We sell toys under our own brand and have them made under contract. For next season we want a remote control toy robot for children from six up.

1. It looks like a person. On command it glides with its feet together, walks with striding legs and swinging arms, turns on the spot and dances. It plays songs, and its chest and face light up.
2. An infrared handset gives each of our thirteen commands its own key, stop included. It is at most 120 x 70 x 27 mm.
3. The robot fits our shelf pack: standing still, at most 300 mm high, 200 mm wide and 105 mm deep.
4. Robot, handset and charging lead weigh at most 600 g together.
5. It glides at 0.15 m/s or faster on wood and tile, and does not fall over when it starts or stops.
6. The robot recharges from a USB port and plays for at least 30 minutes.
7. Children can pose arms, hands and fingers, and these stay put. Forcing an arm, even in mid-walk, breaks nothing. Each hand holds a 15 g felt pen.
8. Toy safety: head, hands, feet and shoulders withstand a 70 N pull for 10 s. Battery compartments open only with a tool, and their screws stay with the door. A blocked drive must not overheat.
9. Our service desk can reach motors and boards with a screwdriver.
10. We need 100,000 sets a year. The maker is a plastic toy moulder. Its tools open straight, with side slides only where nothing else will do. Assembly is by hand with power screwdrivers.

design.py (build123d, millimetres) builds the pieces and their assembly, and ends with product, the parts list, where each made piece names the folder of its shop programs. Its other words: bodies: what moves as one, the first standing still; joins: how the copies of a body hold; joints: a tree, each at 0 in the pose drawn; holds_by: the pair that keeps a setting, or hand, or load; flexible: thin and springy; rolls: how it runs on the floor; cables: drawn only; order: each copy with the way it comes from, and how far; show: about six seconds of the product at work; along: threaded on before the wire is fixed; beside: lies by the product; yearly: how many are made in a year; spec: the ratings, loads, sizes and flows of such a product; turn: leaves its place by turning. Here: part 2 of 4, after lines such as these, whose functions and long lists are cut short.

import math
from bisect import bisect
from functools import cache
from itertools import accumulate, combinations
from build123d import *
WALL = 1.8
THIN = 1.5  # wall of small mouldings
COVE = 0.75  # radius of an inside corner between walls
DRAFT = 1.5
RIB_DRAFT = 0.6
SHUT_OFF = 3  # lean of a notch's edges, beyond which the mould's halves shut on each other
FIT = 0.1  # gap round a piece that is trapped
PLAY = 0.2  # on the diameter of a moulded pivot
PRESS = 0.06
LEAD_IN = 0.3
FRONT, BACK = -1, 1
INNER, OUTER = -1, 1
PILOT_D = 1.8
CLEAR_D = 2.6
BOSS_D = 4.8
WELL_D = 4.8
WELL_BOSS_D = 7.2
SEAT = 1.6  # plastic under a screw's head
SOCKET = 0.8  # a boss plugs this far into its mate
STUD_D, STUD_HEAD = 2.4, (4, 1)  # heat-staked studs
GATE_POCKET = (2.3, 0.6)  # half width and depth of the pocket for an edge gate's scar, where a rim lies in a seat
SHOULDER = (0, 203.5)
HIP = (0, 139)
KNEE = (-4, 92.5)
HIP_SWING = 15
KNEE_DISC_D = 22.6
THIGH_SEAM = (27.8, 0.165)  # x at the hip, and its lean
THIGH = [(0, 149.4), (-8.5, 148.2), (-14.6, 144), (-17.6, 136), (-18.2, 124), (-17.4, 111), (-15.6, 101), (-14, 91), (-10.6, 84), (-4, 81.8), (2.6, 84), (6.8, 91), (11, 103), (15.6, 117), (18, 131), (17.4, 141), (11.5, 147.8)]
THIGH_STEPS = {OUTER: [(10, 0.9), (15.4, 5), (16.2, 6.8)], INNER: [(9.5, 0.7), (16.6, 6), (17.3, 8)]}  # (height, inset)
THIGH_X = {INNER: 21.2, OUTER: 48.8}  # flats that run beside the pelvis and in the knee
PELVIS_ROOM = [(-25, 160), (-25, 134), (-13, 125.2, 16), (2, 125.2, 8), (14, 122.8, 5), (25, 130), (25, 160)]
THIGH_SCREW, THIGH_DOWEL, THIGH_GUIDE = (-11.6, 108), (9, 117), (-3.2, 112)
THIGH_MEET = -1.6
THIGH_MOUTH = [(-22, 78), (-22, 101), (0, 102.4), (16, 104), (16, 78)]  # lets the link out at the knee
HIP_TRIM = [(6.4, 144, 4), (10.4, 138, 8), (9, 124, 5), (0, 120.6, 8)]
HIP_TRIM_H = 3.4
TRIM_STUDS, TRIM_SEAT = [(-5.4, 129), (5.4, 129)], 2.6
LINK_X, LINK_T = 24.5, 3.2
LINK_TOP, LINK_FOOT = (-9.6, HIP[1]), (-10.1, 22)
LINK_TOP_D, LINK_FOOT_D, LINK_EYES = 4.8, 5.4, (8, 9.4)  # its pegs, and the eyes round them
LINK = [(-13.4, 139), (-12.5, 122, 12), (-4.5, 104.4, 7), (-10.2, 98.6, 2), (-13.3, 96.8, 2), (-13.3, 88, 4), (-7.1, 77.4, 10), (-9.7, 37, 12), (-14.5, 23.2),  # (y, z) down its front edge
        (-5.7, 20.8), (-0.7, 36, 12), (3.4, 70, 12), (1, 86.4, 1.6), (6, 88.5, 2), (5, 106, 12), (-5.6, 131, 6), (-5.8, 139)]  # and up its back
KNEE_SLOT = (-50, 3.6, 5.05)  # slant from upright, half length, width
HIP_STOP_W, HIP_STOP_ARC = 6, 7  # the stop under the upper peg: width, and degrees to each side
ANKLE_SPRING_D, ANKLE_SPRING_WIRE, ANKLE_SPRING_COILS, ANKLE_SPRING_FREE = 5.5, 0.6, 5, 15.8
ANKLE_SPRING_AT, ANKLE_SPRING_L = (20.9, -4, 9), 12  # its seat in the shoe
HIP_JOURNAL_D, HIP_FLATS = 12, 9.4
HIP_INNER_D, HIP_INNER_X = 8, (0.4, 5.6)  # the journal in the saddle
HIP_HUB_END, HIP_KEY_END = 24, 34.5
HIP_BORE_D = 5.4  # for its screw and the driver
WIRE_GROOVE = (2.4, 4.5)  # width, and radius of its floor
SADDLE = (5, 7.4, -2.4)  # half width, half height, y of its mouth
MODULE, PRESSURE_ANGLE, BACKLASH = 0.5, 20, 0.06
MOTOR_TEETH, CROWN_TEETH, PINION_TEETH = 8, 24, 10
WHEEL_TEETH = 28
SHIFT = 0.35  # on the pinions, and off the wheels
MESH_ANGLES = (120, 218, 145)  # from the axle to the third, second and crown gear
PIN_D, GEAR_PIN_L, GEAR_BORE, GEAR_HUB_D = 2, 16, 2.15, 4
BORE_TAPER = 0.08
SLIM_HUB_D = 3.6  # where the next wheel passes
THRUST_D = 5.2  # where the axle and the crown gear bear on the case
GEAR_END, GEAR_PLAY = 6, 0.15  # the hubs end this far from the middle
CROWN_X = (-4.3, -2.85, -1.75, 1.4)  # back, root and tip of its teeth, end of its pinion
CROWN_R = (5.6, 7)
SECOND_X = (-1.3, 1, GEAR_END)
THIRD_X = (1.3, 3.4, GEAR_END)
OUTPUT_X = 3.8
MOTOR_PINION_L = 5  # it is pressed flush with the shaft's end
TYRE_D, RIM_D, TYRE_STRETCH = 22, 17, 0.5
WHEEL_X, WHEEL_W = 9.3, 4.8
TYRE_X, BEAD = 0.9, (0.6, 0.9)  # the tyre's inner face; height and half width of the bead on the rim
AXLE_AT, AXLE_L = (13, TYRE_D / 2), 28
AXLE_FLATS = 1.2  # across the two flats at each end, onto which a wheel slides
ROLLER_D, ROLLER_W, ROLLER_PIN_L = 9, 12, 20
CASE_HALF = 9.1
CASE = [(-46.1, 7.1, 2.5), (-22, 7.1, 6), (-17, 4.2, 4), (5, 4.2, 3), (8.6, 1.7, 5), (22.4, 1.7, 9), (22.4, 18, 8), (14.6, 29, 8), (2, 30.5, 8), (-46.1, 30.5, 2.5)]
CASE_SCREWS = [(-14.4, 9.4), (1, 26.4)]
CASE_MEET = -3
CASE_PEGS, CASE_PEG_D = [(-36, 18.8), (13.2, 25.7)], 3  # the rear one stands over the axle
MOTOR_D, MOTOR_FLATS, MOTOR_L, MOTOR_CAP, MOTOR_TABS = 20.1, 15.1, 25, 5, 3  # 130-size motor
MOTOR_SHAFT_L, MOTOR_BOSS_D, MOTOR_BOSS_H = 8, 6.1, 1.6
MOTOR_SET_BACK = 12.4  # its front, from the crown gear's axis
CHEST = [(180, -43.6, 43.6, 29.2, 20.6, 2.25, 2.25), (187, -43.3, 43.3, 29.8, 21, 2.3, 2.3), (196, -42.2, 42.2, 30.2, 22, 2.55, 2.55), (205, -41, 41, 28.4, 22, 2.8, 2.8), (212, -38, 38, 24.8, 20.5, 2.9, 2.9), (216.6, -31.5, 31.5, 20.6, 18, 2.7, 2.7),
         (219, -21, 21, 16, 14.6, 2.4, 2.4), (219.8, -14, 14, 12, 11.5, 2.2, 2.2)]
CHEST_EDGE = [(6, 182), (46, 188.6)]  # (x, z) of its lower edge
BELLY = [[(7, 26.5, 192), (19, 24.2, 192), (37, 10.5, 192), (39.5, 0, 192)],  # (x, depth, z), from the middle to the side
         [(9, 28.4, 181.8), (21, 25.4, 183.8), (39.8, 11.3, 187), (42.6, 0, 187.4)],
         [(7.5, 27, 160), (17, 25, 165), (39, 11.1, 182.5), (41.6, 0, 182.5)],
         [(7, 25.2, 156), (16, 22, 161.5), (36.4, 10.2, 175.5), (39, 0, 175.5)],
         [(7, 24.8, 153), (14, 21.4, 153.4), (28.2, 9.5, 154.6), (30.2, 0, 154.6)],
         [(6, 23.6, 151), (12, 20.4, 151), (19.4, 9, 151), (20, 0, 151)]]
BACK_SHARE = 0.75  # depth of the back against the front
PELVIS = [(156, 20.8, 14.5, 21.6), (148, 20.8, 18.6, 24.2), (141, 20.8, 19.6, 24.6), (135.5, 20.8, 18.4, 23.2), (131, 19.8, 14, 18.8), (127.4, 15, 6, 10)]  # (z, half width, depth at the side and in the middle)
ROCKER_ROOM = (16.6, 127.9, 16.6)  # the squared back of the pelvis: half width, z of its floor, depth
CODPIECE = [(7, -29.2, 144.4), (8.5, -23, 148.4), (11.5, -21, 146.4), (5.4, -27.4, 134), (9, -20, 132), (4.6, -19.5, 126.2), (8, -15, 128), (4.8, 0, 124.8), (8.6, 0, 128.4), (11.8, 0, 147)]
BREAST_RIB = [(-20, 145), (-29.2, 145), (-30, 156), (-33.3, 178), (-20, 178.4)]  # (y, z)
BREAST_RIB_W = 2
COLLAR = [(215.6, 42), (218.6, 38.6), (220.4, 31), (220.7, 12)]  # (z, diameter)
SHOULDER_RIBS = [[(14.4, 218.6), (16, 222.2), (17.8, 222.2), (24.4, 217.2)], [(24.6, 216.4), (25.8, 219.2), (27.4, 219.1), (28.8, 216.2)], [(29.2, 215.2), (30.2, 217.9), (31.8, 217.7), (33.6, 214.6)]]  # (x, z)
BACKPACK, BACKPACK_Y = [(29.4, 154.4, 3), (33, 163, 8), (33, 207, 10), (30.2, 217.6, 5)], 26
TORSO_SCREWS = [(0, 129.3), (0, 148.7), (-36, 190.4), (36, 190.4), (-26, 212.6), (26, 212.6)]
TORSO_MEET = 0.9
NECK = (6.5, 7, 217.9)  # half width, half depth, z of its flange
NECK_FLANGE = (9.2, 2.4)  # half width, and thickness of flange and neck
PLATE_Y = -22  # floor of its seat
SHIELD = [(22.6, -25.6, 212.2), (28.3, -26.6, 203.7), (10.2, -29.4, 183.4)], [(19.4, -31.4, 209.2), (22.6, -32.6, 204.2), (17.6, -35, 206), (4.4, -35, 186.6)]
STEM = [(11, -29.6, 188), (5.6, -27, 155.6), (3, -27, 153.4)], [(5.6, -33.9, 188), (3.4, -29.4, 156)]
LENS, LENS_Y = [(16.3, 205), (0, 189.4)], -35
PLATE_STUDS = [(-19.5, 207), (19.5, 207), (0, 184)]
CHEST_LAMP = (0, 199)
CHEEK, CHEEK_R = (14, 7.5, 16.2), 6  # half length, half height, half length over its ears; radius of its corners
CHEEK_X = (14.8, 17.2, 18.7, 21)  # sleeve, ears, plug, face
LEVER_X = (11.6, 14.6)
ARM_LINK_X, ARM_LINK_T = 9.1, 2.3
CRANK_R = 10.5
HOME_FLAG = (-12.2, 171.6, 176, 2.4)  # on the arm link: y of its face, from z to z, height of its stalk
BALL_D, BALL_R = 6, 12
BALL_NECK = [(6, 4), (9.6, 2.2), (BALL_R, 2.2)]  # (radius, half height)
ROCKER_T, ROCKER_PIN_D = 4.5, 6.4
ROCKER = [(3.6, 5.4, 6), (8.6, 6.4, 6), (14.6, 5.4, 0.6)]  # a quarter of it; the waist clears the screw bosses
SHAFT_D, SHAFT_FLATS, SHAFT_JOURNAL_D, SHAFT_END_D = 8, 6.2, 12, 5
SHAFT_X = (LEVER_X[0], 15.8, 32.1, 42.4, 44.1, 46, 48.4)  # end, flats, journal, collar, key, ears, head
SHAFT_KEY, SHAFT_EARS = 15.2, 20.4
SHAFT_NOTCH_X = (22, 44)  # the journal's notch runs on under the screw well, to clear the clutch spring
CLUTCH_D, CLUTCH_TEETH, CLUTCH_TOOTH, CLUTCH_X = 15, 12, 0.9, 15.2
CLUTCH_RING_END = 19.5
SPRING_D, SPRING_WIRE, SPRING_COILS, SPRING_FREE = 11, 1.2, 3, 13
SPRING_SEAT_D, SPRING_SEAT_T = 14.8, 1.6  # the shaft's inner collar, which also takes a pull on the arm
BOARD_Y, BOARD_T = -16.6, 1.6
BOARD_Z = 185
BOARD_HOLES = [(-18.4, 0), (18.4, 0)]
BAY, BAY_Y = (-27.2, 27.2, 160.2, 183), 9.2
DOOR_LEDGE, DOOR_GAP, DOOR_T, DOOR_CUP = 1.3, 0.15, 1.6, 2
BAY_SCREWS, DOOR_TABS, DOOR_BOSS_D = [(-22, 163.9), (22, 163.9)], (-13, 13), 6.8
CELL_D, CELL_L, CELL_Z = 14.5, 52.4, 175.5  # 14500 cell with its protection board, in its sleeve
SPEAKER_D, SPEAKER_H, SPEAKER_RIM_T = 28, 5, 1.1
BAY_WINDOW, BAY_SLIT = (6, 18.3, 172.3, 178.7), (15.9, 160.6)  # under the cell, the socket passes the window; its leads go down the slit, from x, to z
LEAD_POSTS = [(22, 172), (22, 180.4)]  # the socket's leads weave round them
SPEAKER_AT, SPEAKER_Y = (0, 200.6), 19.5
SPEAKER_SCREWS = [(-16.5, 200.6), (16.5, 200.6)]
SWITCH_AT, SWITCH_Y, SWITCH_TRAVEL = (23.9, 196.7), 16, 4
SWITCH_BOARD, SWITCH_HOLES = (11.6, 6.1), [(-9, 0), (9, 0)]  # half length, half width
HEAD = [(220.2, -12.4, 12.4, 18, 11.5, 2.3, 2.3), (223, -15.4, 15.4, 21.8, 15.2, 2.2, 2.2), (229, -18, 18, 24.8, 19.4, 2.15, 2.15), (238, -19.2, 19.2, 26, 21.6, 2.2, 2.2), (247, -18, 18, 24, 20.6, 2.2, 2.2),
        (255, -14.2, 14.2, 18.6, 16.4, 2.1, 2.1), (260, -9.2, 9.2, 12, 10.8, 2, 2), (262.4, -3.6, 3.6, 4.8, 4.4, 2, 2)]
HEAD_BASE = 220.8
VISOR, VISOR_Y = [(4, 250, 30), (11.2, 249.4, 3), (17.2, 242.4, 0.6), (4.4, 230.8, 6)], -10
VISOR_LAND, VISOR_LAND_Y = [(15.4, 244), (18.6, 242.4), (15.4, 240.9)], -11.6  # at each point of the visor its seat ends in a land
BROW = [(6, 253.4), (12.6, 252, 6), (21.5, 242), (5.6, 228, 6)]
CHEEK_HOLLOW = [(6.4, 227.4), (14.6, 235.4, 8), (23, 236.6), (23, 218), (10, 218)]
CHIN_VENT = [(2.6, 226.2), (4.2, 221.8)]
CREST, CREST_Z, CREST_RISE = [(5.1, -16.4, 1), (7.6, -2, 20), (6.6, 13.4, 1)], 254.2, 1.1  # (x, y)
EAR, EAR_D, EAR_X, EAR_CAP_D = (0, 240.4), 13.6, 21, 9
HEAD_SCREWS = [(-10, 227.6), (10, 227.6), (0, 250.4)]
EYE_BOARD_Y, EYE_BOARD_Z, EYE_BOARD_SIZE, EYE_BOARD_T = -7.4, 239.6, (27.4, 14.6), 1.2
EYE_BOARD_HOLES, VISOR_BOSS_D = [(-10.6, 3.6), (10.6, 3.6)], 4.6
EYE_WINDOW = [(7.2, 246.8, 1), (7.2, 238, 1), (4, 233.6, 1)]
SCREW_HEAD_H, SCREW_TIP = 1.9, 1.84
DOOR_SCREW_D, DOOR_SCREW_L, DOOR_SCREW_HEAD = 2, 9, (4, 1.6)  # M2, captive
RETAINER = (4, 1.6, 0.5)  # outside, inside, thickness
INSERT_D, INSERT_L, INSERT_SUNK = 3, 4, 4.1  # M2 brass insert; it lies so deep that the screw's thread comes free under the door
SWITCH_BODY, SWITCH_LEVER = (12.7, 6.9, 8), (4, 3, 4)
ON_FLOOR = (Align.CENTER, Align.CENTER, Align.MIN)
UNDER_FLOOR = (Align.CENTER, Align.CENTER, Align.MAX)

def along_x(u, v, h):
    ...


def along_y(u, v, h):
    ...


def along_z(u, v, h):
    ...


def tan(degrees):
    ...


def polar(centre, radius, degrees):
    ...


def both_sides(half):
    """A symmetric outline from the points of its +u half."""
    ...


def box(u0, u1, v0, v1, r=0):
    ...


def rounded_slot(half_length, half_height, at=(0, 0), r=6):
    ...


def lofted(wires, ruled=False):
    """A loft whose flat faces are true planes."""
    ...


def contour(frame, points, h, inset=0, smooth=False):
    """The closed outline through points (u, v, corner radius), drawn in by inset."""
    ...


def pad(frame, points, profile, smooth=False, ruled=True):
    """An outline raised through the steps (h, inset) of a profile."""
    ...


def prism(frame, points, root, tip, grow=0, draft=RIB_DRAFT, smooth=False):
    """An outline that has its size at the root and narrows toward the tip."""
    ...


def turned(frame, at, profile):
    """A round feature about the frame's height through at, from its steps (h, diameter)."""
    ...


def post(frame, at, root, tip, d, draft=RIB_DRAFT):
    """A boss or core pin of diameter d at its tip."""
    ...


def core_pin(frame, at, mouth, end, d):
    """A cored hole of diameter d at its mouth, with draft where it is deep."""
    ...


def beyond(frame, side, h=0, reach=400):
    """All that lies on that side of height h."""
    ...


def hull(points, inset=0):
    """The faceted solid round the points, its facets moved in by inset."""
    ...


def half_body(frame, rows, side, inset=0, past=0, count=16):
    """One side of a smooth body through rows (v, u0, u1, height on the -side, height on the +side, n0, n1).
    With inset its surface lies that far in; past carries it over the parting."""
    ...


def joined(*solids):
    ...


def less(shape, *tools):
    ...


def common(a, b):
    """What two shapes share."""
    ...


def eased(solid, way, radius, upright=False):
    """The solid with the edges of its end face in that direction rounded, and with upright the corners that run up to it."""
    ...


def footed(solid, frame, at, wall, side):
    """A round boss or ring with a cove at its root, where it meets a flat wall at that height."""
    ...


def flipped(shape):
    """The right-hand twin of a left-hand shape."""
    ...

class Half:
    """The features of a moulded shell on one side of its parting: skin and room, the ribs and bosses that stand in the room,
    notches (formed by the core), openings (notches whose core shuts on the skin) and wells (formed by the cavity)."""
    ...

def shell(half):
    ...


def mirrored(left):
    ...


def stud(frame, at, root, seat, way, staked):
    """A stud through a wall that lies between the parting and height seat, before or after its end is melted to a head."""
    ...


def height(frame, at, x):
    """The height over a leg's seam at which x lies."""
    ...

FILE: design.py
# ---------------------------------------------------------------- thigh


def thigh_frame(u, v, h):
    return Vector(THIGH_SEAM[0] + THIGH_SEAM[1] * (HIP[1] - v) + h, u, v)


def thigh_form(side, inset=0):
    steps = [(side * (h - inset * up), d + inset * across) for (h, d), up, across in zip(THIGH_STEPS[side], (0.4, 0.9, 1), (1, 0.45, 0.15))]
    slab = pad(thigh_frame, THIGH, [(-0.5 * side * bool(inset), inset), *steps], smooth=True)
    flat = THIGH_X[side] - side * inset
    if side == OUTER:
        return less(slab, beyond(along_x, 1, flat))
    knee = turned(along_x, KNEE, [(5, KNEE_DISC_D + 2 + 2 * inset), (flat, KNEE_DISC_D + 1.4 + 2 * inset)])
    below = pad(along_x, box(-30, 30, 70, 98.4), [(5, -0.3 - inset), (flat, -inset)])
    return less(slab, pad(along_x, PELVIS_ROOM, [(5, -0.4 - inset), (flat, -inset)]), knee, below)


def kidney(at, x0, x1, width, degrees):
    """An arc about a hip axis, through the link's upper peg and so many degrees to each side of it."""
    with BuildPart() as arc:
        with BuildSketch(Plane.YZ.offset(x0)):
            SlotArc(Edge.make_three_point_arc(*(polar(at, LINK_TOP[0] - HIP[0], a) for a in (-degrees, 0, degrees))), width)
        extrude(amount=x1 - x0)
    return arc.part


def flat_sided(at, root, tip, grow):
    """The section of the hip's key, round with a flat in front and behind. It narrows from root to tip."""
    return common(post(along_x, at, root, tip, HIP_JOURNAL_D + 2 * (grow - abs(tip - root) * tan(RIB_DRAFT))), prism(along_x, rounded_slot(HIP_FLATS / 2, HIP_JOURNAL_D, at, 0), root, tip, grow))


def hip_key(at, x0, x1, gap=0):
    return flat_sided(at, x0, x1, gap - (x0 - THIGH_X[INNER]) * tan(RIB_DRAFT))


def keyed(d, flats, x0, x1, at=(0, 0)):
    """A round length along x with two flats."""
    return common(post(along_x, at, x0, x1, d, 0), prism(along_x, box(at[0] - d, at[0] + d, at[1] - flats / 2, at[1] + flats / 2), min(x0, x1) - 1, max(x0, x1) + 1, draft=0))


@cache
def thigh(side):
    half = Half(thigh_frame, side, thigh_form(side), thigh_form(side, WALL))
    half.screw(THIGH_SCREW, INNER, THIGH_MEET)
    half.dowel(THIGH_DOWEL, OUTER, 2)
    half.post(THIGH_GUIDE, height(thigh_frame, THIGH_GUIDE, LINK_X + (LINK_T + 0.2 if side == OUTER else -0.2)), 3.6)
    eye = (LINK_X - PLAY, THIGH_SEAM[0] + 1) if side == INNER else (THIGH_SEAM[0] - 1.5, LINK_X + LINK_T + 0.15)
    half.notches.append(kidney(HIP, *eye, LINK_EYES[0] + 0.4, HIP_SWING))  # eases the wall where the link's eye passes
    if side == INNER:
        half.post(HIP, height(thigh_frame, HIP, HIP_HUB_END), HIP_JOURNAL_D + 3.4)
        stop = kidney(HIP, THIGH_X[INNER] - 1, HIP_HUB_END + 0.2, HIP_STOP_W + 0.16, HIP_STOP_ARC + HIP_SWING)  # its ends stop the hip
        half.wells += [hip_key(HIP, THIGH_X[INNER] - 1, HIP_HUB_END + 0.4, FIT / 2), stop, post(along_x, KNEE, 0, THIGH_X[INNER] + WALL + 0.4, WELL_BOSS_D + PLAY + 0.05, 0)]
        half.notches.append(prism(along_x, THIGH_MOUTH, 40, THIGH_X[INNER] + WALL + 0.2, 12 * tan(SHUT_OFF), SHUT_OFF))
    else:
        mouth = LINK_X + LINK_T + PLAY
        web = prism(along_x, box(-4, 4, HIP[1] + 5, HIP[1] + 12), THIGH_X[OUTER], mouth + 0.4)
        half.ribs.append(less(joined(flat_sided(HIP, THIGH_X[OUTER], mouth, WALL + 0.2), web), hip_key(HIP, mouth - 1, THIGH_X[OUTER] + 1, FIT / 2)))
        half.boss(HIP, height(thigh_frame, HIP, HIP_KEY_END))
        half.wells.append(post(along_x, KNEE, 70, THIGH_X[OUTER] - WALL - 0.4, BOSS_D + 0.62, 0))
        seat = THIGH_STEPS[OUTER][-1][0] - TRIM_SEAT
        for at in TRIM_STUDS:
            half.post(at, seat, 5)
            half.hole(at, seat - 0.3, STUD_D + FIT)
    return half


@cache
def make_left_thigh_inner():
    return shell(thigh(INNER))


@cache
def make_left_thigh_outer():
    return shell(thigh(OUTER))


def make_right_thigh_inner():
    return mirrored(make_left_thigh_inner())


def make_right_thigh_outer():
    return mirrored(make_left_thigh_outer())


def trim_frame(u, v, h):
    return thigh_frame(u, v, h + THIGH_STEPS[OUTER][-1][0])


def hip_trim(staked):
    outline = both_sides(HIP_TRIM)
    skin = less(pad(trim_frame, outline, [(0, 0), (HIP_TRIM_H - 1.2, 0.2), (HIP_TRIM_H, 1.6)]), pad(trim_frame, outline, [(HIP_TRIM_H + 0.5, 2.9), (HIP_TRIM_H - 0.4, 3.7)]))
    half = Half(trim_frame, OUTER, skin, pad(trim_frame, outline, [(-0.5, THIN), (HIP_TRIM_H - THIN - 0.3, THIN + 0.3)]))
    half.ribs += [stud(trim_frame, at, HIP_TRIM_H, -TRIM_SEAT, -1, staked) for at in TRIM_STUDS]
    return half


def make_hip_trim(staked=True):
    return shell(hip_trim(staked))


def bar(points, width):
    """Adds to the sketch a strip with round ends through the points."""
    for a, b in zip(points, points[1:]):
        SlotCenterPoint(((a[0] + b[0]) / 2, (a[1] + b[1]) / 2), b, width)


def make_leg_link():
    slant, reach, width = KNEE_SLOT
    with BuildPart() as link:
        with BuildSketch(Plane.YZ):
            add(Face(contour(along_z, LINK, 0)))
            for at, peg, eye in zip((LINK_TOP, LINK_FOOT), (LINK_TOP_D, LINK_FOOT_D), LINK_EYES):
                with Locations(at):
                    Circle(eye / 2)
                    Circle((peg + PLAY) / 2, mode=Mode.SUBTRACT)
            SlotCenterPoint(KNEE, polar(KNEE, reach, 90 - slant), width, mode=Mode.SUBTRACT)
        extrude(amount=LINK_T / 2, both=True)
        chamfer([edge for face in link.faces().filter_by(Axis.X) for eye in face.inner_wires() for edge in eye.edges()], LEAD_IN)
    return link.part


# ---------------------------------------------------------------- foot drive


CENTRES = MODULE * (PINION_TEETH + WHEEL_TEETH) / 2
THIRD_AT = polar(AXLE_AT, CENTRES, MESH_ANGLES[0])
SECOND_AT = polar(THIRD_AT, CENTRES, MESH_ANGLES[1])
CROWN_AT = polar(SECOND_AT, CENTRES, MESH_ANGLES[2])
MOTOR_AT = (CROWN_AT[0] - MOTOR_SET_BACK, CROWN_AT[1])
GEAR_RATIO = CROWN_TEETH / MOTOR_TEETH * (WHEEL_TEETH / PINION_TEETH) ** 3


def gear_face(teeth, shift, turn=0):
    """An involute wheel with a tooth at the angle turn."""
    pitch, alpha = MODULE * teeth / 2, math.radians(PRESSURE_ANGLE)
    base, root = pitch * math.cos(alpha), pitch + MODULE * (shift - 1.25)
    tip = pitch + MODULE * (shift + (0.85 if shift > 0 else 1))
    half = (MODULE * (math.pi / 2 + 2 * shift * math.tan(alpha)) - BACKLASH / 2) / (2 * pitch) + math.tan(alpha) - alpha

    def flank(r, way, middle):
        roll = math.acos(min(base / r, 1))
        return polar((0, 0), r, middle + way * math.degrees(half - math.tan(roll) + roll))

    start, edges = max(base, root), []
    for k in range(teeth):
        middle = turn + 360 * k / teeth
        for way in (-1, 1):
            edges.append(Edge.make_three_point_arc(*(flank(r, way, middle) for r in (start, (start + tip) / 2, tip))))
            if root < start:
                edges.append(Edge.make_line(flank(root, way, middle), flank(start, way, middle)))
        edges += [Edge.make_line(flank(tip, -1, middle), flank(tip, 1, middle)), Edge.make_line(flank(root, 1, middle), flank(root, -1, middle + 360 / teeth))]
    return Face(Wire(edges))


def toothed(teeth, shift, turn, x0, x1):
    return Solid.extrude(Plane.YZ.offset(x0) * gear_face(teeth, shift, turn), (x1 - x0, 0, 0))


def wheel_teeth(mesh, x0, x1):
    """A driven wheel, with a gap toward its pinion."""
    return toothed(WHEEL_TEETH, -SHIFT, mesh + 180 / WHEEL_TEETH, x0, x1)


def pinion_teeth(mesh, x0, x1):
    return toothed(PINION_TEETH, SHIFT, mesh + 180, x0, x1)


def bore(d, x0, x1, taper=0):
    """A bore along x with a lead-in at each end."""
    return turned(along_x, (0, 0), [(x0 - 0.2, d + taper + 1), (x0 + 0.3, d + taper), (x1 - 0.3, d), (x1 + 0.2, d + 1)])


def led_bore(d, mouth, end, taper=0):
    """A bore along x with a lead-in at its mouth alone. Its middle third tapers, which eases it off the mould's pin."""
    way, third, wide = math.copysign(1, end - mouth), (end - mouth) / 3, d + taper / 2
    middle = [(mouth + third, wide), (end - third, wide - taper)] if taper else []
    return turned(along_x, (0, 0), [(mouth - way * 0.2, wide + 1), (mouth + way * LEAD_IN, wide), *middle, (end + way, wide - taper)])


def make_motor_pinion():
    with BuildPart() as pinion:
        add(toothed(MOTOR_TEETH, SHIFT, 0, 0, MOTOR_PINION_L))
        add(turned(along_x, (0, 0), [(-0.1, PIN_D + 0.4), (0.2, PIN_D - PRESS), (MOTOR_PINION_L + 1, PIN_D - PRESS)]), mode=Mode.SUBTRACT)
    return pinion.part


def crown_tooth():
    """A face tooth, blunt at its inner end and pointed at its outer."""
    _, root, tip, _ = CROWN_X
    ends = ((CROWN_R[0], 0.42, 0.17), (CROWN_R[1], 0.72, 0.07))  # (radius, half width at root and tip)
    return lofted([Wire.make_polygon([(root - 0.1, r, -foot), (root - 0.1, r, foot), (tip, r, top), (tip, r, -top)]) for r, foot, top in ends], ruled=True)


def make_crown_gear():
    back, root, tip, end = CROWN_X
    with BuildPart() as gear:
        add(post(along_x, (0, 0), back, root, 2 * CROWN_R[1] + 0.3, 0))
        add([crown_tooth().rotate(Axis.X, 360 * (k + 0.5) / CROWN_TEETH) for k in range(CROWN_TEETH)])
        add([post(along_x, (0, 0), root, tip + 0.2, 6.4, DRAFT), pinion_teeth(MESH_ANGLES[2], tip + 0.2, end)])
        add([post(along_x, (0, 0), back, -GEAR_END, THRUST_D - 0.4), post(along_x, (0, 0), end, GEAR_END, GEAR_HUB_D - 0.15)])
        add(led_bore(GEAR_BORE, GEAR_END, -GEAR_END, BORE_TAPER), mode=Mode.SUBTRACT)
    return gear.part


def make_second_gear():
    back, face, end = SECOND_X
    with BuildPart() as gear:
        add(wheel_teeth(MESH_ANGLES[2], back, face))
        add(pinion_teeth(MESH_ANGLES[1], face, end))
        add(post(along_x, (0, 0), back, -GEAR_END, GEAR_HUB_D))
        add(led_bore(GEAR_BORE, -GEAR_END, end, BORE_TAPER), mode=Mode.SUBTRACT)
    return gear.part


def make_third_gear():
    back, face, end = THIRD_X
    with BuildPart() as gear:
        add(wheel_teeth(MESH_ANGLES[1], back, face))
        add(pinion_teeth(MESH_ANGLES[0], face, end))
        add(post(along_x, (0, 0), back, -GEAR_END, SLIM_HUB_D))
        add(led_bore(GEAR_BORE, -GEAR_END, end, BORE_TAPER), mode=Mode.SUBTRACT)
    return gear.part


def make_output_gear():
    with BuildPart() as gear:
        add(wheel_teeth(MESH_ANGLES[0], OUTPUT_X, GEAR_END))
        add(post(along_x, (0, 0), OUTPUT_X, -GEAR_END, SLIM_HUB_D))
        add(led_bore(PIN_D - PRESS, -GEAR_END, GEAR_END), mode=Mode.SUBTRACT)
    return gear.part


def make_axle():
    with BuildPart() as axle:
        Cylinder(PIN_D / 2, AXLE_L)
        chamfer(axle.edges().filter_by(GeomType.CIRCLE), 0.25)
        reach, aside = AXLE_L / 2 - WHEEL_X + FIT, (PIN_D + AXLE_FLATS) / 2
        with Locations(*((x, 0, z) for x in (-aside, aside) for z in (-AXLE_L / 2, AXLE_L / 2))):
            Box(PIN_D, 2 * PIN_D, 2 * reach, mode=Mode.SUBTRACT)
    return axle.part


BEAD_X = (TYRE_X + WHEEL_W) / 2


def tyre_seat(r):
    """The rim's line over its bead, from the outer face to the inner."""
    high, half = BEAD
    return [(WHEEL_W, r), (BEAD_X + half, r), (BEAD_X + half - 0.5, r + high), (BEAD_X - half + 0.5, r + high), (BEAD_X - half, r), (TYRE_X, r)]


def make_wheel():
    """Hub, web and rim, with a bead that holds the tyre both ways. Only the hub meets the gear case."""
    r, hub, web = RIM_D / 2, 2.4, WHEEL_W - 1.6
    with BuildPart() as wheel:
        with BuildSketch(Plane.XY):
            Polygon((0, 0), (WHEEL_W, 0), *tyre_seat(r), (TYRE_X, r - 1.3), (web, r - 1.4), (web, hub + 0.1), (0, hub), align=None)
        revolve(axis=Axis.X)
        add([keyed(PIN_D + FIT / 2, AXLE_FLATS + FIT / 2, -1, WHEEL_W + 0.5), led_bore(AXLE_FLATS, 0, WHEEL_W)], mode=Mode.SUBTRACT)
    return wheel.part


def make_tyre():
    with BuildPart() as tyre:
        with BuildSketch(Plane.XY) as section:
            Polygon(*reversed(tyre_seat((RIM_D - TYRE_STRETCH) / 2)), (WHEEL_W, TYRE_D / 2), (TYRE_X, TYRE_D / 2), align=None)
            fillet(section.vertices().group_by(Axis.Y)[-1], 0.8)
        revolve(axis=Axis.X)
    return tyre.part


def make_roller():
    """Crowned, so that it can slew when the robot turns."""
    half, r = ROLLER_W / 2, ROLLER_D / 2
    with BuildPart() as roller:
        with BuildSketch(Plane.XY):
            with BuildLine():
                ThreePointArc((-half, r - 0.7), (0, r), (half, r - 0.7))
                Polyline((half, r - 0.7), (half, 0), (-half, 0), (-half, r - 0.7))
            make_face()
        revolve(axis=Axis.X)
        add(led_bore(GEAR_BORE, -half, half, BORE_TAPER), mode=Mode.SUBTRACT)
    return roller.part


@cache
def gear_case(side):
    inside = CASE_HALF - THIN
    pegs = [turned(along_x, at, [(side * inside, CASE_PEG_D), (side * (CASE_HALF + 2.6), CASE_PEG_D), (side * (CASE_HALF + 3), CASE_PEG_D - 0.8)]) for at in CASE_PEGS]
    y, z = MOTOR_AT
    partition = prism(along_x, box(y + 0.15, y + 1.5, 0, 35), side * CASE_HALF, -side, CASE_HALF * tan(RIB_DRAFT))
    rooms = less(prism(along_x, CASE, -side * 0.5, side * inside, -THIN), partition).solids()  # for the motor and for the gears
    skin = eased(prism(along_x, CASE, 0, side * CASE_HALF), (side, 0, 0), THIN + COVE)
    half = Half(along_x, side, joined(skin, *pegs), Compound([eased(room, (side, 0, 0), COVE, upright=True) for room in rooms]))
    for at in CASE_SCREWS:
        half.screw(at, INNER, CASE_MEET)
    if side == OUTER:
        half.web(CASE_SCREWS[1], 90, 0)
    else:
        u, v = CASE_SCREWS[0]  # its well is joined fully to the partition and the floor
        half.rib(box(y + 1, u + WELL_BOSS_D / 2 - 0.3, 0, v), CASE_MEET + SOCKET - 0.2)
    thrust = side * (GEAR_END + GEAR_PLAY)
    for at, d in ((CROWN_AT, THRUST_D), (SECOND_AT, THRUST_D), (THIRD_AT, 4.6)):
        half.post(at, thrust, d, PIN_D + 0.04, GEAR_PIN_L / 2 - GEAR_END)
    half.post(AXLE_AT, thrust, THRUST_D)
    for at in (SECOND_AT, THIRD_AT, AXLE_AT) if side == OUTER else (CROWN_AT,):
        half.relief(at, thrust)
    half.hole(AXLE_AT, side * GEAR_END, GEAR_BORE)
    half.notches += [post(along_y, (0, z), y - 1, y + 2.5, MOTOR_BOSS_D + FIT, 0), post(along_y, (0, z), y - MOTOR_L - 3, y - MOTOR_L + 1, MOTOR_BOSS_D + 0.3, 0)]
    for way in (-1, 1):
        tag = z + way * MOTOR_D * 0.33
        half.notch(box(y - MOTOR_L - 3, y - MOTOR_L + 1, tag - 1, tag + 1), side * 1.6)
    return half


def make_gear_case():
    return shell(gear_case(OUTER))


def make_gear_case_lid():
    return shell(gear_case(INNER))


def make_motor():
    with BuildPart() as motor:
        for top, length, less_d in ((0, MOTOR_L - MOTOR_CAP, 0), (MOTOR_CAP - MOTOR_L, MOTOR_CAP, 1)):  # can and end cap
            with BuildSketch(Plane.XY.offset(top)):
                Circle((MOTOR_D - less_d) / 2)
                Rectangle(MOTOR_D + 1, MOTOR_FLATS - less_d, mode=Mode.INTERSECT)
            extrude(amount=-length)
        fillet(motor.faces().sort_by(Axis.Z)[-1].edges(), 0.9)
        Cylinder(MOTOR_BOSS_D / 2, MOTOR_BOSS_H, align=ON_FLOOR)
        Cylinder(PIN_D / 2 + 0.02, 2 * MOTOR_BOSS_H + 2, mode=Mode.SUBTRACT)
        with Locations((0, 0, -MOTOR_L)):
            Cylinder(MOTOR_BOSS_D / 2, MOTOR_TABS / 2, align=UNDER_FLOOR)
            with Locations((-MOTOR_D * 0.33, 0), (MOTOR_D * 0.33, 0)):
                Box(0.4, 2, MOTOR_TABS, align=UNDER_FLOOR)
    return motor.part


def make_motor_shaft():
    with BuildPart() as shaft:
        with Locations((0, 0, -MOTOR_BOSS_H - 0.9)):
            Cylinder(PIN_D / 2, MOTOR_SHAFT_L + MOTOR_BOSS_H + 0.9, align=ON_FLOOR)
        chamfer(shaft.edges().group_by(Axis.Z)[-1], 0.2)
    return shaft.part


def make_pin(length):
    with BuildPart() as pin:
        Cylinder(PIN_D / 2, length, align=ON_FLOOR)
        chamfer(pin.edges().filter_by(GeomType.CIRCLE), 0.2)
    return pin.part


# ---------------------------------------------------------------- torso


def belly(side, inset):
    wires = []
    for k, row in enumerate(BELLY):
        wide, deep = row[-1][0], row[0][1] * (BACK_SHARE if side == BACK else 1)
        half = [(x * (1 - 1.2 * inset / wide), side * (d / row[0][1] * (deep - 1.15 * inset) if d else -0.5 * bool(inset)), z + inset * (0, 0, 0.2, 0.5, 0.7, 1)[k]) for x, d, z in row]
        wires.append(Wire.make_polygon(both_sides(half)))
    return lofted(wires, ruled=True)


def pelvis(side, inset):
    wires, base = [], -0.5 * side * bool(inset)
    for (z, wide, corner, deep), up in zip(PELVIS, (-0.5, 0, 0, 0.3, 0.7, 1)):
        z, wide, across = z + inset * up, wide - inset * (1 - 0.6 * max(up, 0) ** 2), inset * (1 - 0.6 * max(up, 0))
        rise = (corner - across) * tan(RIB_DRAFT) * (4 if up == 1 else 1)
        a, b = (Vector(way * (wide - rise), side * (corner - across), z) for way in (1, -1))
        crown = (0, side * ((deep if side == FRONT else (deep + corner) / 2) - across), z)
        wires.append(Wire([Edge.make_three_point_arc(a, crown, b), *Wire.make_polygon([b, (-wide, base, z), (wide, base, z), a], close=False).edges()]))
    floor = PELVIS[-1][0] + inset + 0.05
    return less(lofted(wires), prism(along_x, [(-side, floor), (side * 30, floor + 30 * tan(1)), (side * 30, 100), (-side, 100)], -30, 30, draft=0))

def torso_form(side, inset=0):
    """Chest, belly, pelvis, codpiece, collar and shoulder bearings."""
    past = 0.5 * bool(inset)
    own = beyond(along_y, side, -side * past)
    edge = prism(along_y, both_sides([*CHEST_EDGE, (46, 230)]), -side, side * 34, -inset)
    chest = common(half_body(along_y, CHEST, side, inset, past), edge)
    cod = hull(both_sides([(x, y * (1 if side == FRONT else -0.8) or -side * (1 + inset), z) for x, y, z in CODPIECE]), inset)
    collar = turned(along_z, (0, 0), [(z - inset, d - inset) for z, d in COLLAR])
    parts = [chest, belly(side, inset), pelvis(side, inset), common(cod, own), common(collar, own)]
    if not inset:
        face = SHAFT_X[3] - PLAY
        parts += [common(turned(along_x, SHOULDER, [(way * 37, 19), (way * (face - 0.1), 17), (way * face, 11)]), own) for way in (-1, 1)]
        parts += [pad(along_y, [(way * x, z) for x, z in rib], [(0, 0), (side * 7, 0.25), (side * 9, 0.8)]) for rib in SHOULDER_RIBS for way in (-1, 1)]
    if side == BACK:
        parts.append(pad(along_y, both_sides(BACKPACK), [(0.5 - past * 1.6, inset + 0.3), (BACKPACK_Y - 1.6 - 0.4 * inset, inset + 0.7), (BACKPACK_Y - inset, 2 + 0.5 * inset)]))
        wide, floor, deep = ROCKER_ROOM
        parts.append(pad(along_y, box(-wide, wide, floor, HIP[1], 3), [(2, inset), (deep - 0.8 - 0.6 * inset, inset + 0.15), (deep - inset, 0.8 + 0.8 * inset)]))
    return joined(*parts)


def plate_outline():
    (shield, _), (stem, _) = SHIELD, STEM
    return both_sides([(x, z) for x, _, z in (*shield[:2], (10.4, 0, 183.6), *stem[1:])])


def cheek_outline(at=(0, 0), grow=0):
    """It narrows toward front and back, like the notch in each half of the pelvis."""
    long, high = CHEEK[0] + grow, CHEEK[1] + grow
    end = high - long * tan(SHUT_OFF)
    return [(at[0] + y, at[1] + z, *r) for y, z, *r in both_sides([(0, -high), (long, -end, CHEEK_R), (long, end, CHEEK_R), (0, high)])]


def cheek_seat(way):
    """The notch in the pelvis that traps a hip cheek."""
    _, ears, plug, _ = CHEEK_X
    return [prism(along_x, cheek_outline(HIP, FIT), way * (ears - 0.5), way * 23, draft=0),
            prism(along_x, rounded_slot(CHEEK[2] + GATE_POCKET[1], 4 + FIT, HIP, 2), way * (ears - FIT), way * (plug + FIT), draft=0)]


def torso(side, skin, room):
    """What both halves of the torso have: screw bosses, and the seats of hips, shoulders and neck."""
    half = Half(along_y, side, skin, room)
    for at in TORSO_SCREWS:
        half.screw(at, BACK, TORSO_MEET)
    wide, deep, flange = NECK
    for way in (-1, 1):
        half.rib(box(way * 15.7, way * 17.4, HIP[1] - 4, HIP[1] + 4), side * (CHEEK[0] + 0.3))
        half.rib(box(way * (SHAFT_X[2] + 0.35), way * (SHAFT_X[2] + 1.65), SHOULDER[1] - 8.4, 220), 0)
        half.rib(box(way * (wide - 1), way * (NECK_FLANGE[0] + 0.4), flange + 0.4, 222), 0)
        half.notches += [*cheek_seat(way), post(along_x, SHOULDER, way * SHAFT_NOTCH_X[0], way * SHAFT_NOTCH_X[1], SHAFT_JOURNAL_D + PLAY, 0)]
    half.notch(box(-wide - FIT, wide + FIT, flange - 1, 224), side * (deep + FIT))
    return half


@cache
def torso_front():
    seat = prism(along_y, plate_outline(), -45, PLATE_Y, FIT + 23 * tan(1), 1)
    rib = pad(along_x, BREAST_RIB, [(-BREAST_RIB_W, 0), (BREAST_RIB_W, 0)])
    rib = common(rib, prism(along_y, box(-BREAST_RIB_W / 2, BREAST_RIB_W / 2, 140, 180), -20.5, -36, 0.12))
    room = less(torso_form(FRONT, WALL), prism(along_y, plate_outline(), -45, PLATE_Y + WALL, THIN + 25 * tan(1), 1))
    half = torso(FRONT, joined(less(torso_form(FRONT), seat), rib), room)
    for x, z in BOARD_HOLES:
        half.boss((x, BOARD_Z + z), BOARD_Y)
    half.rib(box(-2, 2, TORSO_SCREWS[0][1] - 5, TORSO_SCREWS[0][1]), -TORSO_MEET)
    for way in (-1, 1):  # these close the saddle over the hip cranks
        half.rib(box(way * 1.7, way * 3, TORSO_SCREWS[0][1], TORSO_SCREWS[1][1]), -(HIP_INNER_D + PLAY) / 2)
    for at in PLATE_STUDS:
        half.hole(at, PLATE_Y + WALL + 0.3, STUD_D + FIT)
    half.hole(CHEST_LAMP, PLATE_Y + WALL + 0.3, 9)
    (wide, deep), rim = GATE_POCKET, SHIELD[0][0][2] + FIT
    half.notch(box(-wide, wide, rim - deep, rim + deep), PLATE_Y - 1.1)  # for the plate's gate
    return half


def door_outline(bay, grow, r=2):
    return box(bay[0] - grow, bay[1] + grow, bay[2] - grow, bay[3] + grow, r)


def battery_bay(half, bay, screws, floor, face, fence, fence_half=0):
    """A pocket in the outer face, with a ledge, bosses for threaded inserts and two tab slots for its door. The bosses reach to the cell."""
    side, ledge = half.side, face - half.side * DOOR_T
    sunk = ledge - side * (DOOR_CUP + INSERT_SUNK)
    inward, back = half.frame(0, 0, -side), floor - side * THIN
    tub = pad(half.frame, door_outline(bay, THIN, THIN + 1), [(half.far, -abs(half.far - back) * tan(RIB_DRAFT)), (back, 0)])
    half.ribs.append(eased(tub, inward, THIN + COVE))
    half.rib(door_outline(bay, DOOR_LEDGE + 1.2), ledge - side * 1.3)
    pocket = eased(pad(half.frame, box(*bay, 1), [(floor, 0), (half.far, -abs(half.far - floor) * tan(RIB_DRAFT))]), inward, COVE)
    standing = [prism(half.frame, box(u - DOOR_BOSS_D / 2, u + DOOR_BOSS_D / 2, bay[2] - 1, fence - 0.15), floor - side, ledge - side * DOOR_CUP, 0.1) for u, _ in screws]
    if fence_half:
        standing.append(prism(half.frame, box(-fence_half, fence_half, fence - 1.3, fence), floor - side, ledge - side * (DOOR_CUP + 0.4), 0.1))
    half.wells += [less(pocket, *standing), *(joined(post(half.frame, at, ledge, sunk, RETAINER[0] + 0.3), core_pin(half.frame, at, sunk, floor, INSERT_D)) for at in screws)]
    half.window(door_outline(bay, DOOR_LEDGE), ledge)
    (wide, deep), edge, middle = GATE_POCKET, bay[1] + DOOR_LEDGE, (bay[2] + bay[3]) / 2  # a nail notch, which takes the door's gate
    half.rib(box(edge, edge + deep + 2, middle - wide - 1.2, middle + wide + 1.2), ledge - side * 1.3)
    half.window(box(edge - 1, edge + deep, middle - wide, middle + wide, 0.4), ledge)
    for u in DOOR_TABS:
        half.wells.append(prism(half.frame, box(u - 3, u + 3, bay[3] - 1, bay[3] + 2.1), face + side, ledge - side * 1.6))
        half.notches.append(prism(half.frame, box(u - 3.4, u + 3.4, bay[3] + 1.65, bay[3] + 5), 0, face - side * (WALL - 0.05)))


def battery_door(frame, side, bay, screws, face):
    ledge = face - side * DOOR_T
    with BuildPart() as door:
        add([prism(frame, door_outline(bay, DOOR_LEDGE - DOOR_GAP), ledge, face), *(post(frame, at, ledge + side, ledge - side * DOOR_CUP, 7) for at in screws)])
        for u in DOOR_TABS:
            add(prism(frame, box(u - 2.7, u + 2.7, bay[3] - 0.7, bay[3] + DOOR_LEDGE - DOOR_GAP), ledge, ledge - side * 1.5, draft=0))
            add(prism(frame, box(u - 2.7, u + 2.7, bay[3] - 0.7, bay[3] + 3.4), face - side * WALL, ledge - side * 1.5, draft=0))
        seat = face - side * DOOR_CUP
        add([turned(frame, at, [(face + side, WELL_D), (seat, WELL_D - 0.1), (seat, DOOR_SCREW_D + 0.3), (seat - side * 3, DOOR_SCREW_D + 0.3)]) for at in screws], mode=Mode.SUBTRACT)
    return door.part


SADDLE_SEAT = (HIP_INNER_D + PLAY) / 2 + SCREW_HEAD_H + 0.3  # y under the head of the saddle's screw


@cache
def torso_back():
    half = torso(BACK, torso_form(BACK), torso_form(BACK, WALL))
    battery_bay(half, BAY, BAY_SCREWS, BAY_Y, BACKPACK_Y, CELL_Z - CELL_D / 2 - 0.4)
    (x0, x1, z0, z1), (slit, low) = BAY_WINDOW, BAY_SLIT
    half.window([(x0, z0, 0.4), (slit, z0, 0.6), (slit, low, 0.8), (x1, low, 0.8), (x1, z1, 0.4), (x0, z1, 0.4)], BAY_Y - THIN - 0.3)
    for at in LEAD_POSTS:
        half.post(at, 1.8, 2.6)
    half.boss(HIP, SADDLE_SEAT + SEAT, ROCKER_PIN_D)
    half.post(HIP, BALL_R + ROCKER_T / 2 + FIT, ROCKER_PIN_D + 1.6)
    half.rib(box(-0.7, 0.7, TORSO_SCREWS[0][1], TORSO_SCREWS[1][1]), BALL_R + ROCKER_T / 2 + 0.6)
    half.rib(box(-0.7, 0.7, TORSO_SCREWS[1][1], BAY[2] - 0.5), TORSO_MEET)  # a gusset: the saddle bears on this boss
    ring = post(along_y, SPEAKER_AT, 25, SPEAKER_Y, SPEAKER_D + 1.4, DRAFT)
    half.ribs.append(footed(less(ring, post(along_y, SPEAKER_AT, SPEAKER_Y - 1, 26, SPEAKER_D - 3, DRAFT)), along_y, SPEAKER_AT, BACKPACK_Y - WALL, BACK))
    for way in (-1, 1):
        half.rib(box(way * (BAY[1] - 0.4), way * 36, BAY[2] - 8, BAY[2] + 4), BAY_Y - 1)
    for at in SPEAKER_SCREWS:
        half.boss(at, SPEAKER_Y - SPEAKER_RIM_T)
        half.ribs[-1] = footed(half.ribs[-1], along_y, at, BACKPACK_Y - WALL, BACK)
    for angle in range(45, 360, 90):
        half.post(polar(SPEAKER_AT, SPEAKER_D / 2 + 1.2, angle), SPEAKER_Y - SPEAKER_RIM_T, 2.2)
    for k, length in enumerate((7, 10.4, 11, 10.4, 7)):
        z = SPEAKER_AT[1] + 4 * (k - 2)
        half.window(box(-length, length, z - 1, z + 1, 0.9), BACKPACK_Y - WALL - 0.3)
    x, z = SWITCH_AT
    for along, _ in SWITCH_HOLES:
        half.boss((x, z + along), SWITCH_Y)
    half.window(rounded_slot((SWITCH_LEVER[1] + 1) / 2, (SWITCH_LEVER[0] + SWITCH_TRAVEL + 1) / 2, SWITCH_AT, 0.6), BACKPACK_Y - WALL - 0.3)
    return half


def make_torso_front():
    return shell(torso_front())


def make_torso_back():
    return shell(torso_back())


def make_battery_door():
    return battery_door(along_y, BACK, BAY, BAY_SCREWS, BACKPACK_Y)


def plate_frame(u, v, h):
    return Vector(u, PLATE_Y + h, v)


def plate_form(inset=0):
    foot_of = lambda rim: [tuple(corner) for corner in contour(along_y, both_sides([(x, z) for x, _, z in rim]), PLATE_Y + 3, -0.13).vertices()]
    parts = [hull([*both_sides([*rim, *crown]), *foot_of(rim)], inset + COVE * bool(inset)) for rim, crown in (SHIELD, STEM)]
    parts = [part.offset_3d(None, COVE, kind=Kind.ARC) for part in parts] if inset else parts  # the facets are blended inside
    return common(joined(*parts), beyond(plate_frame, FRONT, 0.5 * bool(inset)))


def chest_plate(staked):
    half = Half(plate_frame, FRONT, plate_form(), plate_form(THIN))
    half.ribs += [stud(plate_frame, at, -14, WALL, 1, staked) for at in PLATE_STUDS]
    face = LENS_Y - PLATE_Y
    half.wells.append(pad(plate_frame, both_sides(LENS), [(face - 3, -0.1), (face + 0.1, 0), (face + 0.9, 1.7), (face + THIN + 0.3, 1.75)]))
    half.openings.append(prism(plate_frame, box(-BREAST_RIB_W / 2, BREAST_RIB_W / 2, 150, BREAST_RIB[-1][1]), 0.4, -16, 0.28))
    half.wells.append(prism(plate_frame, box(-6, 6, 150, STEM[0][-1][2] - 0.05), 0, -8, draft=-SHUT_OFF))  # the tip leans across the slit
    return half


def make_chest_plate(staked=True):
    return shell(chest_plate(staked))


def chest_lens():
    shoulder = LENS_Y - PLATE_Y + THIN + 0.05
    skin = pad(plate_frame, both_sides(LENS), [(0, 0.8), (shoulder, 1)])
    crown = pad(plate_frame, both_sides(LENS), [(shoulder, 1.85), (shoulder - 0.8, 1.9), (shoulder - 1.2, 2.8)])
    return Half(plate_frame, FRONT, joined(skin, crown), pad(plate_frame, both_sides(LENS), [(0.5, 2), (shoulder + 1.2, 2.2)]))


def make_chest_lens():
    return shell(chest_lens())


# ---------------------------------------------------------------- hip and shoulder mechanism, each part about its own axis


def make_hip_cheek():
    sleeve, ears, plug, face = CHEEK_X
    peg, peg_end = (LINK_TOP[0] - HIP[0], 0), LINK_X + LINK_T
    with BuildPart() as cheek:
        add(prism(along_x, cheek_outline(), ears, face, draft=1))
        add(prism(along_x, rounded_slot(CHEEK[2], 4, r=2), ears, plug, draft=0))
        add(post(along_x, (0, 0), ears, sleeve, 2 * CHEEK[1] - 0.2))
        add(kidney((0, 0), face, LINK_X - FIT, HIP_STOP_W, HIP_STOP_ARC))
        add(turned(along_x, peg, [(face, LINK_TOP_D + 0.06), (peg_end - LEAD_IN, LINK_TOP_D - 0.04), (peg_end, LINK_TOP_D - 0.6)]))
        add([bore(HIP_JOURNAL_D + PLAY, sleeve, face, 0.16), post(along_x, (10.6, 0), ears - 1, face - THIN, 3.4), post(along_x, peg, ears - 1, face + 1, 2.6)], mode=Mode.SUBTRACT)
    return cheek.part


def crank_pin(at):
    """The boss on which an arm link turns, and its pilot hole."""
    return post(along_x, at, LEVER_X[0], ARM_LINK_X - PLAY, BOSS_D, 0), core_pin(along_x, at, ARM_LINK_X - 0.5, LEVER_X[1] + 0.5, PILOT_D)


def make_hip_crank():
    """A hollow shaft with a pin for the arm link and a ball for the rocker. The motor's leads are laid in its lower groove."""
    (back, front), (inner, cone), (wide, deep) = LEVER_X, HIP_INNER_X, WIRE_GROOVE
    middle, floor = (back + front) / 2, HIP_KEY_END - SEAT
    pin, pilot = crank_pin((-CRANK_R, 0))
    with BuildPart() as crank:
        with BuildSketch(Plane.YZ.offset(back)):
            Circle(CHEEK[1])
            bar([(0, 0), (-CRANK_R, 0)], 7)
            Polygon(*((r, -h) for r, h in BALL_NECK), *reversed(BALL_NECK), align=None)
        extrude(amount=front - back)
        add([pin, post(along_x, (0, 0), front, THIGH_X[INNER], HIP_JOURNAL_D, 0.75), hip_key((0, 0), THIGH_X[INNER], HIP_KEY_END, -0.01)])
        chamfer(crank.faces().sort_by(Axis.X)[-1].edges(), 0.5)
        add(turned(along_x, (0, 0), [(inner, HIP_INNER_D - 0.7), (inner + LEAD_IN, HIP_INNER_D - 0.1), (cone, HIP_INNER_D), (back, HIP_JOURNAL_D - 0.2)]))
        with Locations((middle, BALL_R, 0)):
            Sphere(BALL_D / 2, rotation=(90, 45, 0))
        for way in (-1, 1):
            groove = box(-wide / 2, wide / 2, way * deep, way * (CHEEK[1] + 1), 0.5)
            add(pad(along_x, groove, [(x, -abs(x - middle) * tan(RIB_DRAFT)) for x in (cone, middle, HIP_KEY_END + 1)]), mode=Mode.SUBTRACT)
        add([pilot, core_pin(along_x, (0, 0), inner - 0.1, floor, HIP_BORE_D), post(along_x, (0, 0), floor - 1, HIP_KEY_END + 1, CLEAR_D, 0)], mode=Mode.SUBTRACT)
        add(post(along_x, (BALL_R + 0.4, 0), middle - BALL_D, middle + BALL_D, 1.8, 0), mode=Mode.SUBTRACT)  # cores the ball
    return crank.part


def saddle_channel():
    (wide, _, mouth), r = SADDLE, (HIP_INNER_D + PLAY) / 2
    side = [(mouth - 0.1, r + 0.6), (mouth + 0.5, r + 0.04), (r, r - 0.04, r - 0.1)]
    return prism(along_x, [*side, *((p[0], -p[1], *p[2:]) for p in reversed(side))], -wide - 1, wide + 1, draft=0)


def make_hip_saddle():
    """The inner bearing of both hip cranks. It sits between the two screw bosses of the pelvis, and keeps the rocker on its post."""
    wide, high, mouth = SADDLE
    back, post_tip = BALL_R - ROCKER_T / 2 - PLAY, SADDLE_SEAT + SEAT
    with BuildPart() as saddle:
        add(prism(along_y, rounded_slot(wide, high, r=0.6), mouth, back))
        add([post(along_y, (0, z - HIP[1]), back + 1, mouth - 1, WELL_BOSS_D + 0.03) for _, z in TORSO_SCREWS[:2]], mode=Mode.SUBTRACT)
        add(saddle_channel(), mode=Mode.SUBTRACT)
        socket = [(post_tip, ROCKER_PIN_D + FIT), (back - LEAD_IN, ROCKER_PIN_D + FIT + 0.03), (back + 0.1, ROCKER_PIN_D + 0.9)]
        add(turned(along_y, (0, 0), [(0, WELL_D + 0.14), (SADDLE_SEAT, WELL_D), (SADDLE_SEAT, CLEAR_D), (post_tip, CLEAR_D), *socket]), mode=Mode.SUBTRACT)
    return saddle.part


def make_rocker():
    """A see-saw whose forks take the balls of the two hip cranks."""
    ball, jaw, face, d = sum(LEVER_X) / 2, (BALL_D + PLAY) / 2, ROCKER_T / 2, ROCKER_PIN_D + PLAY
    with BuildPart() as rocker:
        add(prism(along_y, both_sides([*ROCKER, *((x, -z, r) for x, z, r in reversed(ROCKER))]), face, -face))
        add(turned(along_y, (0, 0), [(-face - 0.1, d), (face - LEAD_IN, d + 0.1), (face + 0.1, d + 0.9)]), mode=Mode.SUBTRACT)
        for way in (-1, 1):
            fork = rounded_slot(jaw + 2, jaw, (way * (ball + 1.6), 0), jaw - 0.1)
            add(pad(along_y, fork, [(face + 0.1, 0.02), (0.5 - face, -0.02), (-face - 0.1, -0.6)]), mode=Mode.SUBTRACT)
    return rocker.part


ARM_LINK_ENDS = [(HIP[0] - CRANK_R, HIP[1]), (SHOULDER[0] + CRANK_R, SHOULDER[1])]


def make_arm_link():
    """The top edge of its flag passes the sensor on the main board when the legs are together."""
    face, low, high, stalk = HOME_FLAG
    with BuildPart() as link:
        with BuildSketch(Plane.YZ):
            bar(ARM_LINK_ENDS, 4.4)
            Polygon((face, low), (face + 1.6, low), (face + 3, high - stalk), (0, high - stalk - 1), (0, high), (face, high), align=None)
            with Locations(*ARM_LINK_ENDS):
                Circle(BOSS_D / 2 + 1.6)
                Circle((BOSS_D + PLAY) / 2, mode=Mode.SUBTRACT)
        extrude(amount=ARM_LINK_T / 2, both=True)
    return link.part


def clutch_teeth(root, way, turn):
    """A ring of V teeth standing on the face at x = root."""
    sections = [[along_x(r, r * tan(a), root + way * h) for a, h in ((-13.2, -0.05), (13.2, -0.05), (1.6, CLUTCH_TOOTH - 0.05), (-1.6, CLUTCH_TOOTH - 0.05))] for r in (4.8, CLUTCH_D / 2 - 0.3)]
    tooth = lofted([Wire.make_polygon(s) for s in sections], ruled=True)
    return [tooth.rotate(Axis.X, 360 * (k + turn) / CLUTCH_TEETH) for k in range(CLUTCH_TEETH)]


def make_shoulder_crank():
    back, front = LEVER_X
    pin, pilot = crank_pin((CRANK_R, 0))
    with BuildPart() as crank:
        with BuildSketch(Plane.YZ.offset(back)):
            bar([(0, 0), (CRANK_R, 0)], 7)
        extrude(amount=front - back)
        add([post(along_x, (0, 0), back, CLUTCH_X, CLUTCH_D), pin, *clutch_teeth(CLUTCH_X, 1, 0)])
        add([led_bore(SHAFT_END_D + PLAY, CLUTCH_X, back), pilot], mode=Mode.SUBTRACT)
    return crank.part


def make_clutch_ring():
    face = CLUTCH_X + CLUTCH_TOOTH
    with BuildPart() as ring:
        add([post(along_x, (0, 0), face, CLUTCH_RING_END, CLUTCH_D), *clutch_teeth(face, -1, 0.5)])
        add(keyed(SHAFT_D + PLAY, SHAFT_FLATS + PLAY, face - 2, CLUTCH_RING_END + 1), mode=Mode.SUBTRACT)
    return ring.part


def make_shoulder_shaft():
    end, _, journal, collar, key, ears, head = SHAFT_X
    with BuildPart() as shaft:
        add(turned(along_x, (0, 0), [(end, SHAFT_END_D - 0.6), (end + 0.3, SHAFT_END_D), (CLUTCH_X + PLAY, SHAFT_END_D)]))
        tip, seat = CLUTCH_X + PLAY, journal - SPRING_SEAT_T
        stem = turned(along_x, (0, 0), [(seat, SHAFT_D), (tip + LEAD_IN, SHAFT_D - 0.3), (tip, SHAFT_D - 0.9)])
        add(common(stem, pad(along_x, rounded_slot(SHAFT_D, SHAFT_FLATS / 2, r=0), [(seat, -0.1), (tip + LEAD_IN, 0.06), (tip, 0.06 + LEAD_IN)])))
        add(turned(along_x, (0, 0), [(seat, SPRING_SEAT_D - 0.05), (journal - 0.05, SPRING_SEAT_D), (journal, SHAFT_JOURNAL_D), (collar, SHAFT_JOURNAL_D), (collar + 0.05, SHAFT_KEY - 0.25), (key, SHAFT_KEY - 0.2)]))
        add(prism(along_x, rounded_slot(SHAFT_KEY / 2, SHAFT_KEY / 2, r=3), key, ears, draft=0))
        add(prism(along_x, rounded_slot(SHAFT_EARS / 2, SHAFT_KEY / 2, r=3), ears, head, draft=0))
        add(turned(along_x, (0, 0), [(head + 1, 11.2), (collar + 2, 11), (collar + 1, 8.6), (journal + 1.8, 8.3), (journal + 1.8, 3.6), (end + 8, 3.3)]), mode=Mode.SUBTRACT)
        add(core_pin(along_x, (0, 0), end - 0.3, end + 6.6, PILOT_D), mode=Mode.SUBTRACT)
    return shaft.part


SPRING_L = SHAFT_X[2] - SPRING_SEAT_T - CLUTCH_RING_END


def make_tube(outside, inside, length):
    with BuildPart() as tube:
        with BuildSketch():
            Circle(outside / 2)
            Circle(inside / 2, mode=Mode.SUBTRACT)
        extrude(amount=length)
    return tube.part


def make_clutch_spring():
    return make_tube(SPRING_D, SPRING_D - 2 * SPRING_WIRE, SPRING_L)


def make_ankle_spring():
    return make_tube(ANKLE_SPRING_D, ANKLE_SPRING_D - 2 * ANKLE_SPRING_WIRE, ANKLE_SPRING_L)


# ---------------------------------------------------------------- head


@cache
def head_ball(side, inset=0, past=0):
    return half_body(along_y, HEAD, side, inset, past)


def above_jaw(side, inset):
    z = HEAD_BASE + inset
    return prism(along_x, [(-side, z), (side * 40, z + 40 * tan(RIB_DRAFT)), (side * 40, 280), (-side, 280)], -30, 30, draft=0)


def crest_walls(grow):
    return prism(along_z, both_sides(CREST), CREST_Z - max(grow, 0), 265, grow + 0.7, 7)


def ear_profile(grow=0):
    """An ear cap, with the flange that the head's halves trap."""
    d = EAR_CAP_D + 2 * grow
    return [(EAR_X - 3.4 - grow, d + 2.2), (EAR_X - 2.2 + grow, d + 2.2), (EAR_X - 2.2 + 2.4 * grow, d), (EAR_X + 0.1 + grow, d)]


@cache
def head(side):
    wide, deep, flange = NECK
    reach, thick = NECK_FLANGE
    skin, room = common(head_ball(side), above_jaw(side, 0)), common(head_ball(side, WALL, 0.5), above_jaw(side, WALL))
    neck = both_sides([(reach, flange - thick), (reach, flange), (wide, flange), (wide, HEAD_BASE + 1)])
    ears = [common(turned(along_x, EAR, [(way * 16, EAR_D + 1), (way * (EAR_X - 0.7), EAR_D), (way * EAR_X, EAR_D - 1.6), (way * (EAR_X + 0.05), 6)]), beyond(along_y, side)) for way in (-1, 1)]
    if side == FRONT:
        skin = joined(skin, common(head_ball(side, -0.6), prism(along_y, both_sides(BROW), 1, -30)))
        dents = [prism(along_y, outline, -30, -6.5, 0.2) for outline in (CHEEK_HOLLOW, [(-x, *rest) for x, *rest in CHEEK_HOLLOW], both_sides(CHIN_VENT))]
        skin = less(skin, *(less(dent, head_ball(side, 0.6)) for dent in dents), prism(along_y, both_sides(VISOR), -30, VISOR_Y, FIT + 20 * tan(RIB_DRAFT)))
        room = less(room, prism(along_y, both_sides(VISOR), -30, VISOR_Y + THIN, THIN + 22 * tan(RIB_DRAFT)))
    skin = joined(skin, *ears, prism(along_y, neck, 0, side * deep))
    room = joined(room, prism(along_y, box(thick - wide, wide - thick, flange - thick - 1, HEAD_BASE + 3), -side * 0.5, side * (deep - thick), draft=SHUT_OFF))
    half = Half(along_y, side, skin, room)
    for at in HEAD_SCREWS:
        half.screw(at, BACK, 3)
    half.rib(box(-0.7, 0.7, HEAD_SCREWS[2][1] + 1.8, CREST_Z - 0.35), side * 4)
    for way in (-1, 1):
        half.rib(box(way * (EAR_X - 4.9), way * EAR_X, EAR[1] - 7, EAR[1] + 7), 0)
    ear_seat = turned(along_x, EAR, [(14, EAR_CAP_D - 1), (EAR_X - 3.7, EAR_CAP_D - 1), *ear_profile(FIT)[:-1], (EAR_X + 1, EAR_CAP_D + 2 * FIT)])
    half.notches += [ear_seat, flipped(ear_seat), crest_walls(FIT)]
    across, pocket = GATE_POCKET  # for the gates of crest and visor
    if side == BACK:
        half.notches.append(prism(along_y, box(-across, across, CREST_Z - FIT, CREST_Z + 1.2), CREST[-1][1] - 1, CREST[-1][1] + 0.8 + pocket, draft=0))
    else:
        half.notch(box(-across, across, VISOR[-1][1] - 2, VISOR[-1][1] + pocket), VISOR_Y - 1.6)
        half.window(both_sides(EYE_WINDOW), VISOR_Y + THIN + 0.3)
        for way in (-1, 1):
            half.window([(way * x, z) for x, z in VISOR_LAND], VISOR_LAND_Y)
        for x, z in EYE_BOARD_HOLES:
            half.post((x, EYE_BOARD_Z + z), EYE_BOARD_Y, VISOR_BOSS_D + 2.4)
            half.hole((x, EYE_BOARD_Z + z), EYE_BOARD_Y + 0.3, VISOR_BOSS_D + 0.3)
    return half


def make_head_front():
    return shell(head(FRONT))


def make_head_back():
    return shell(head(BACK))
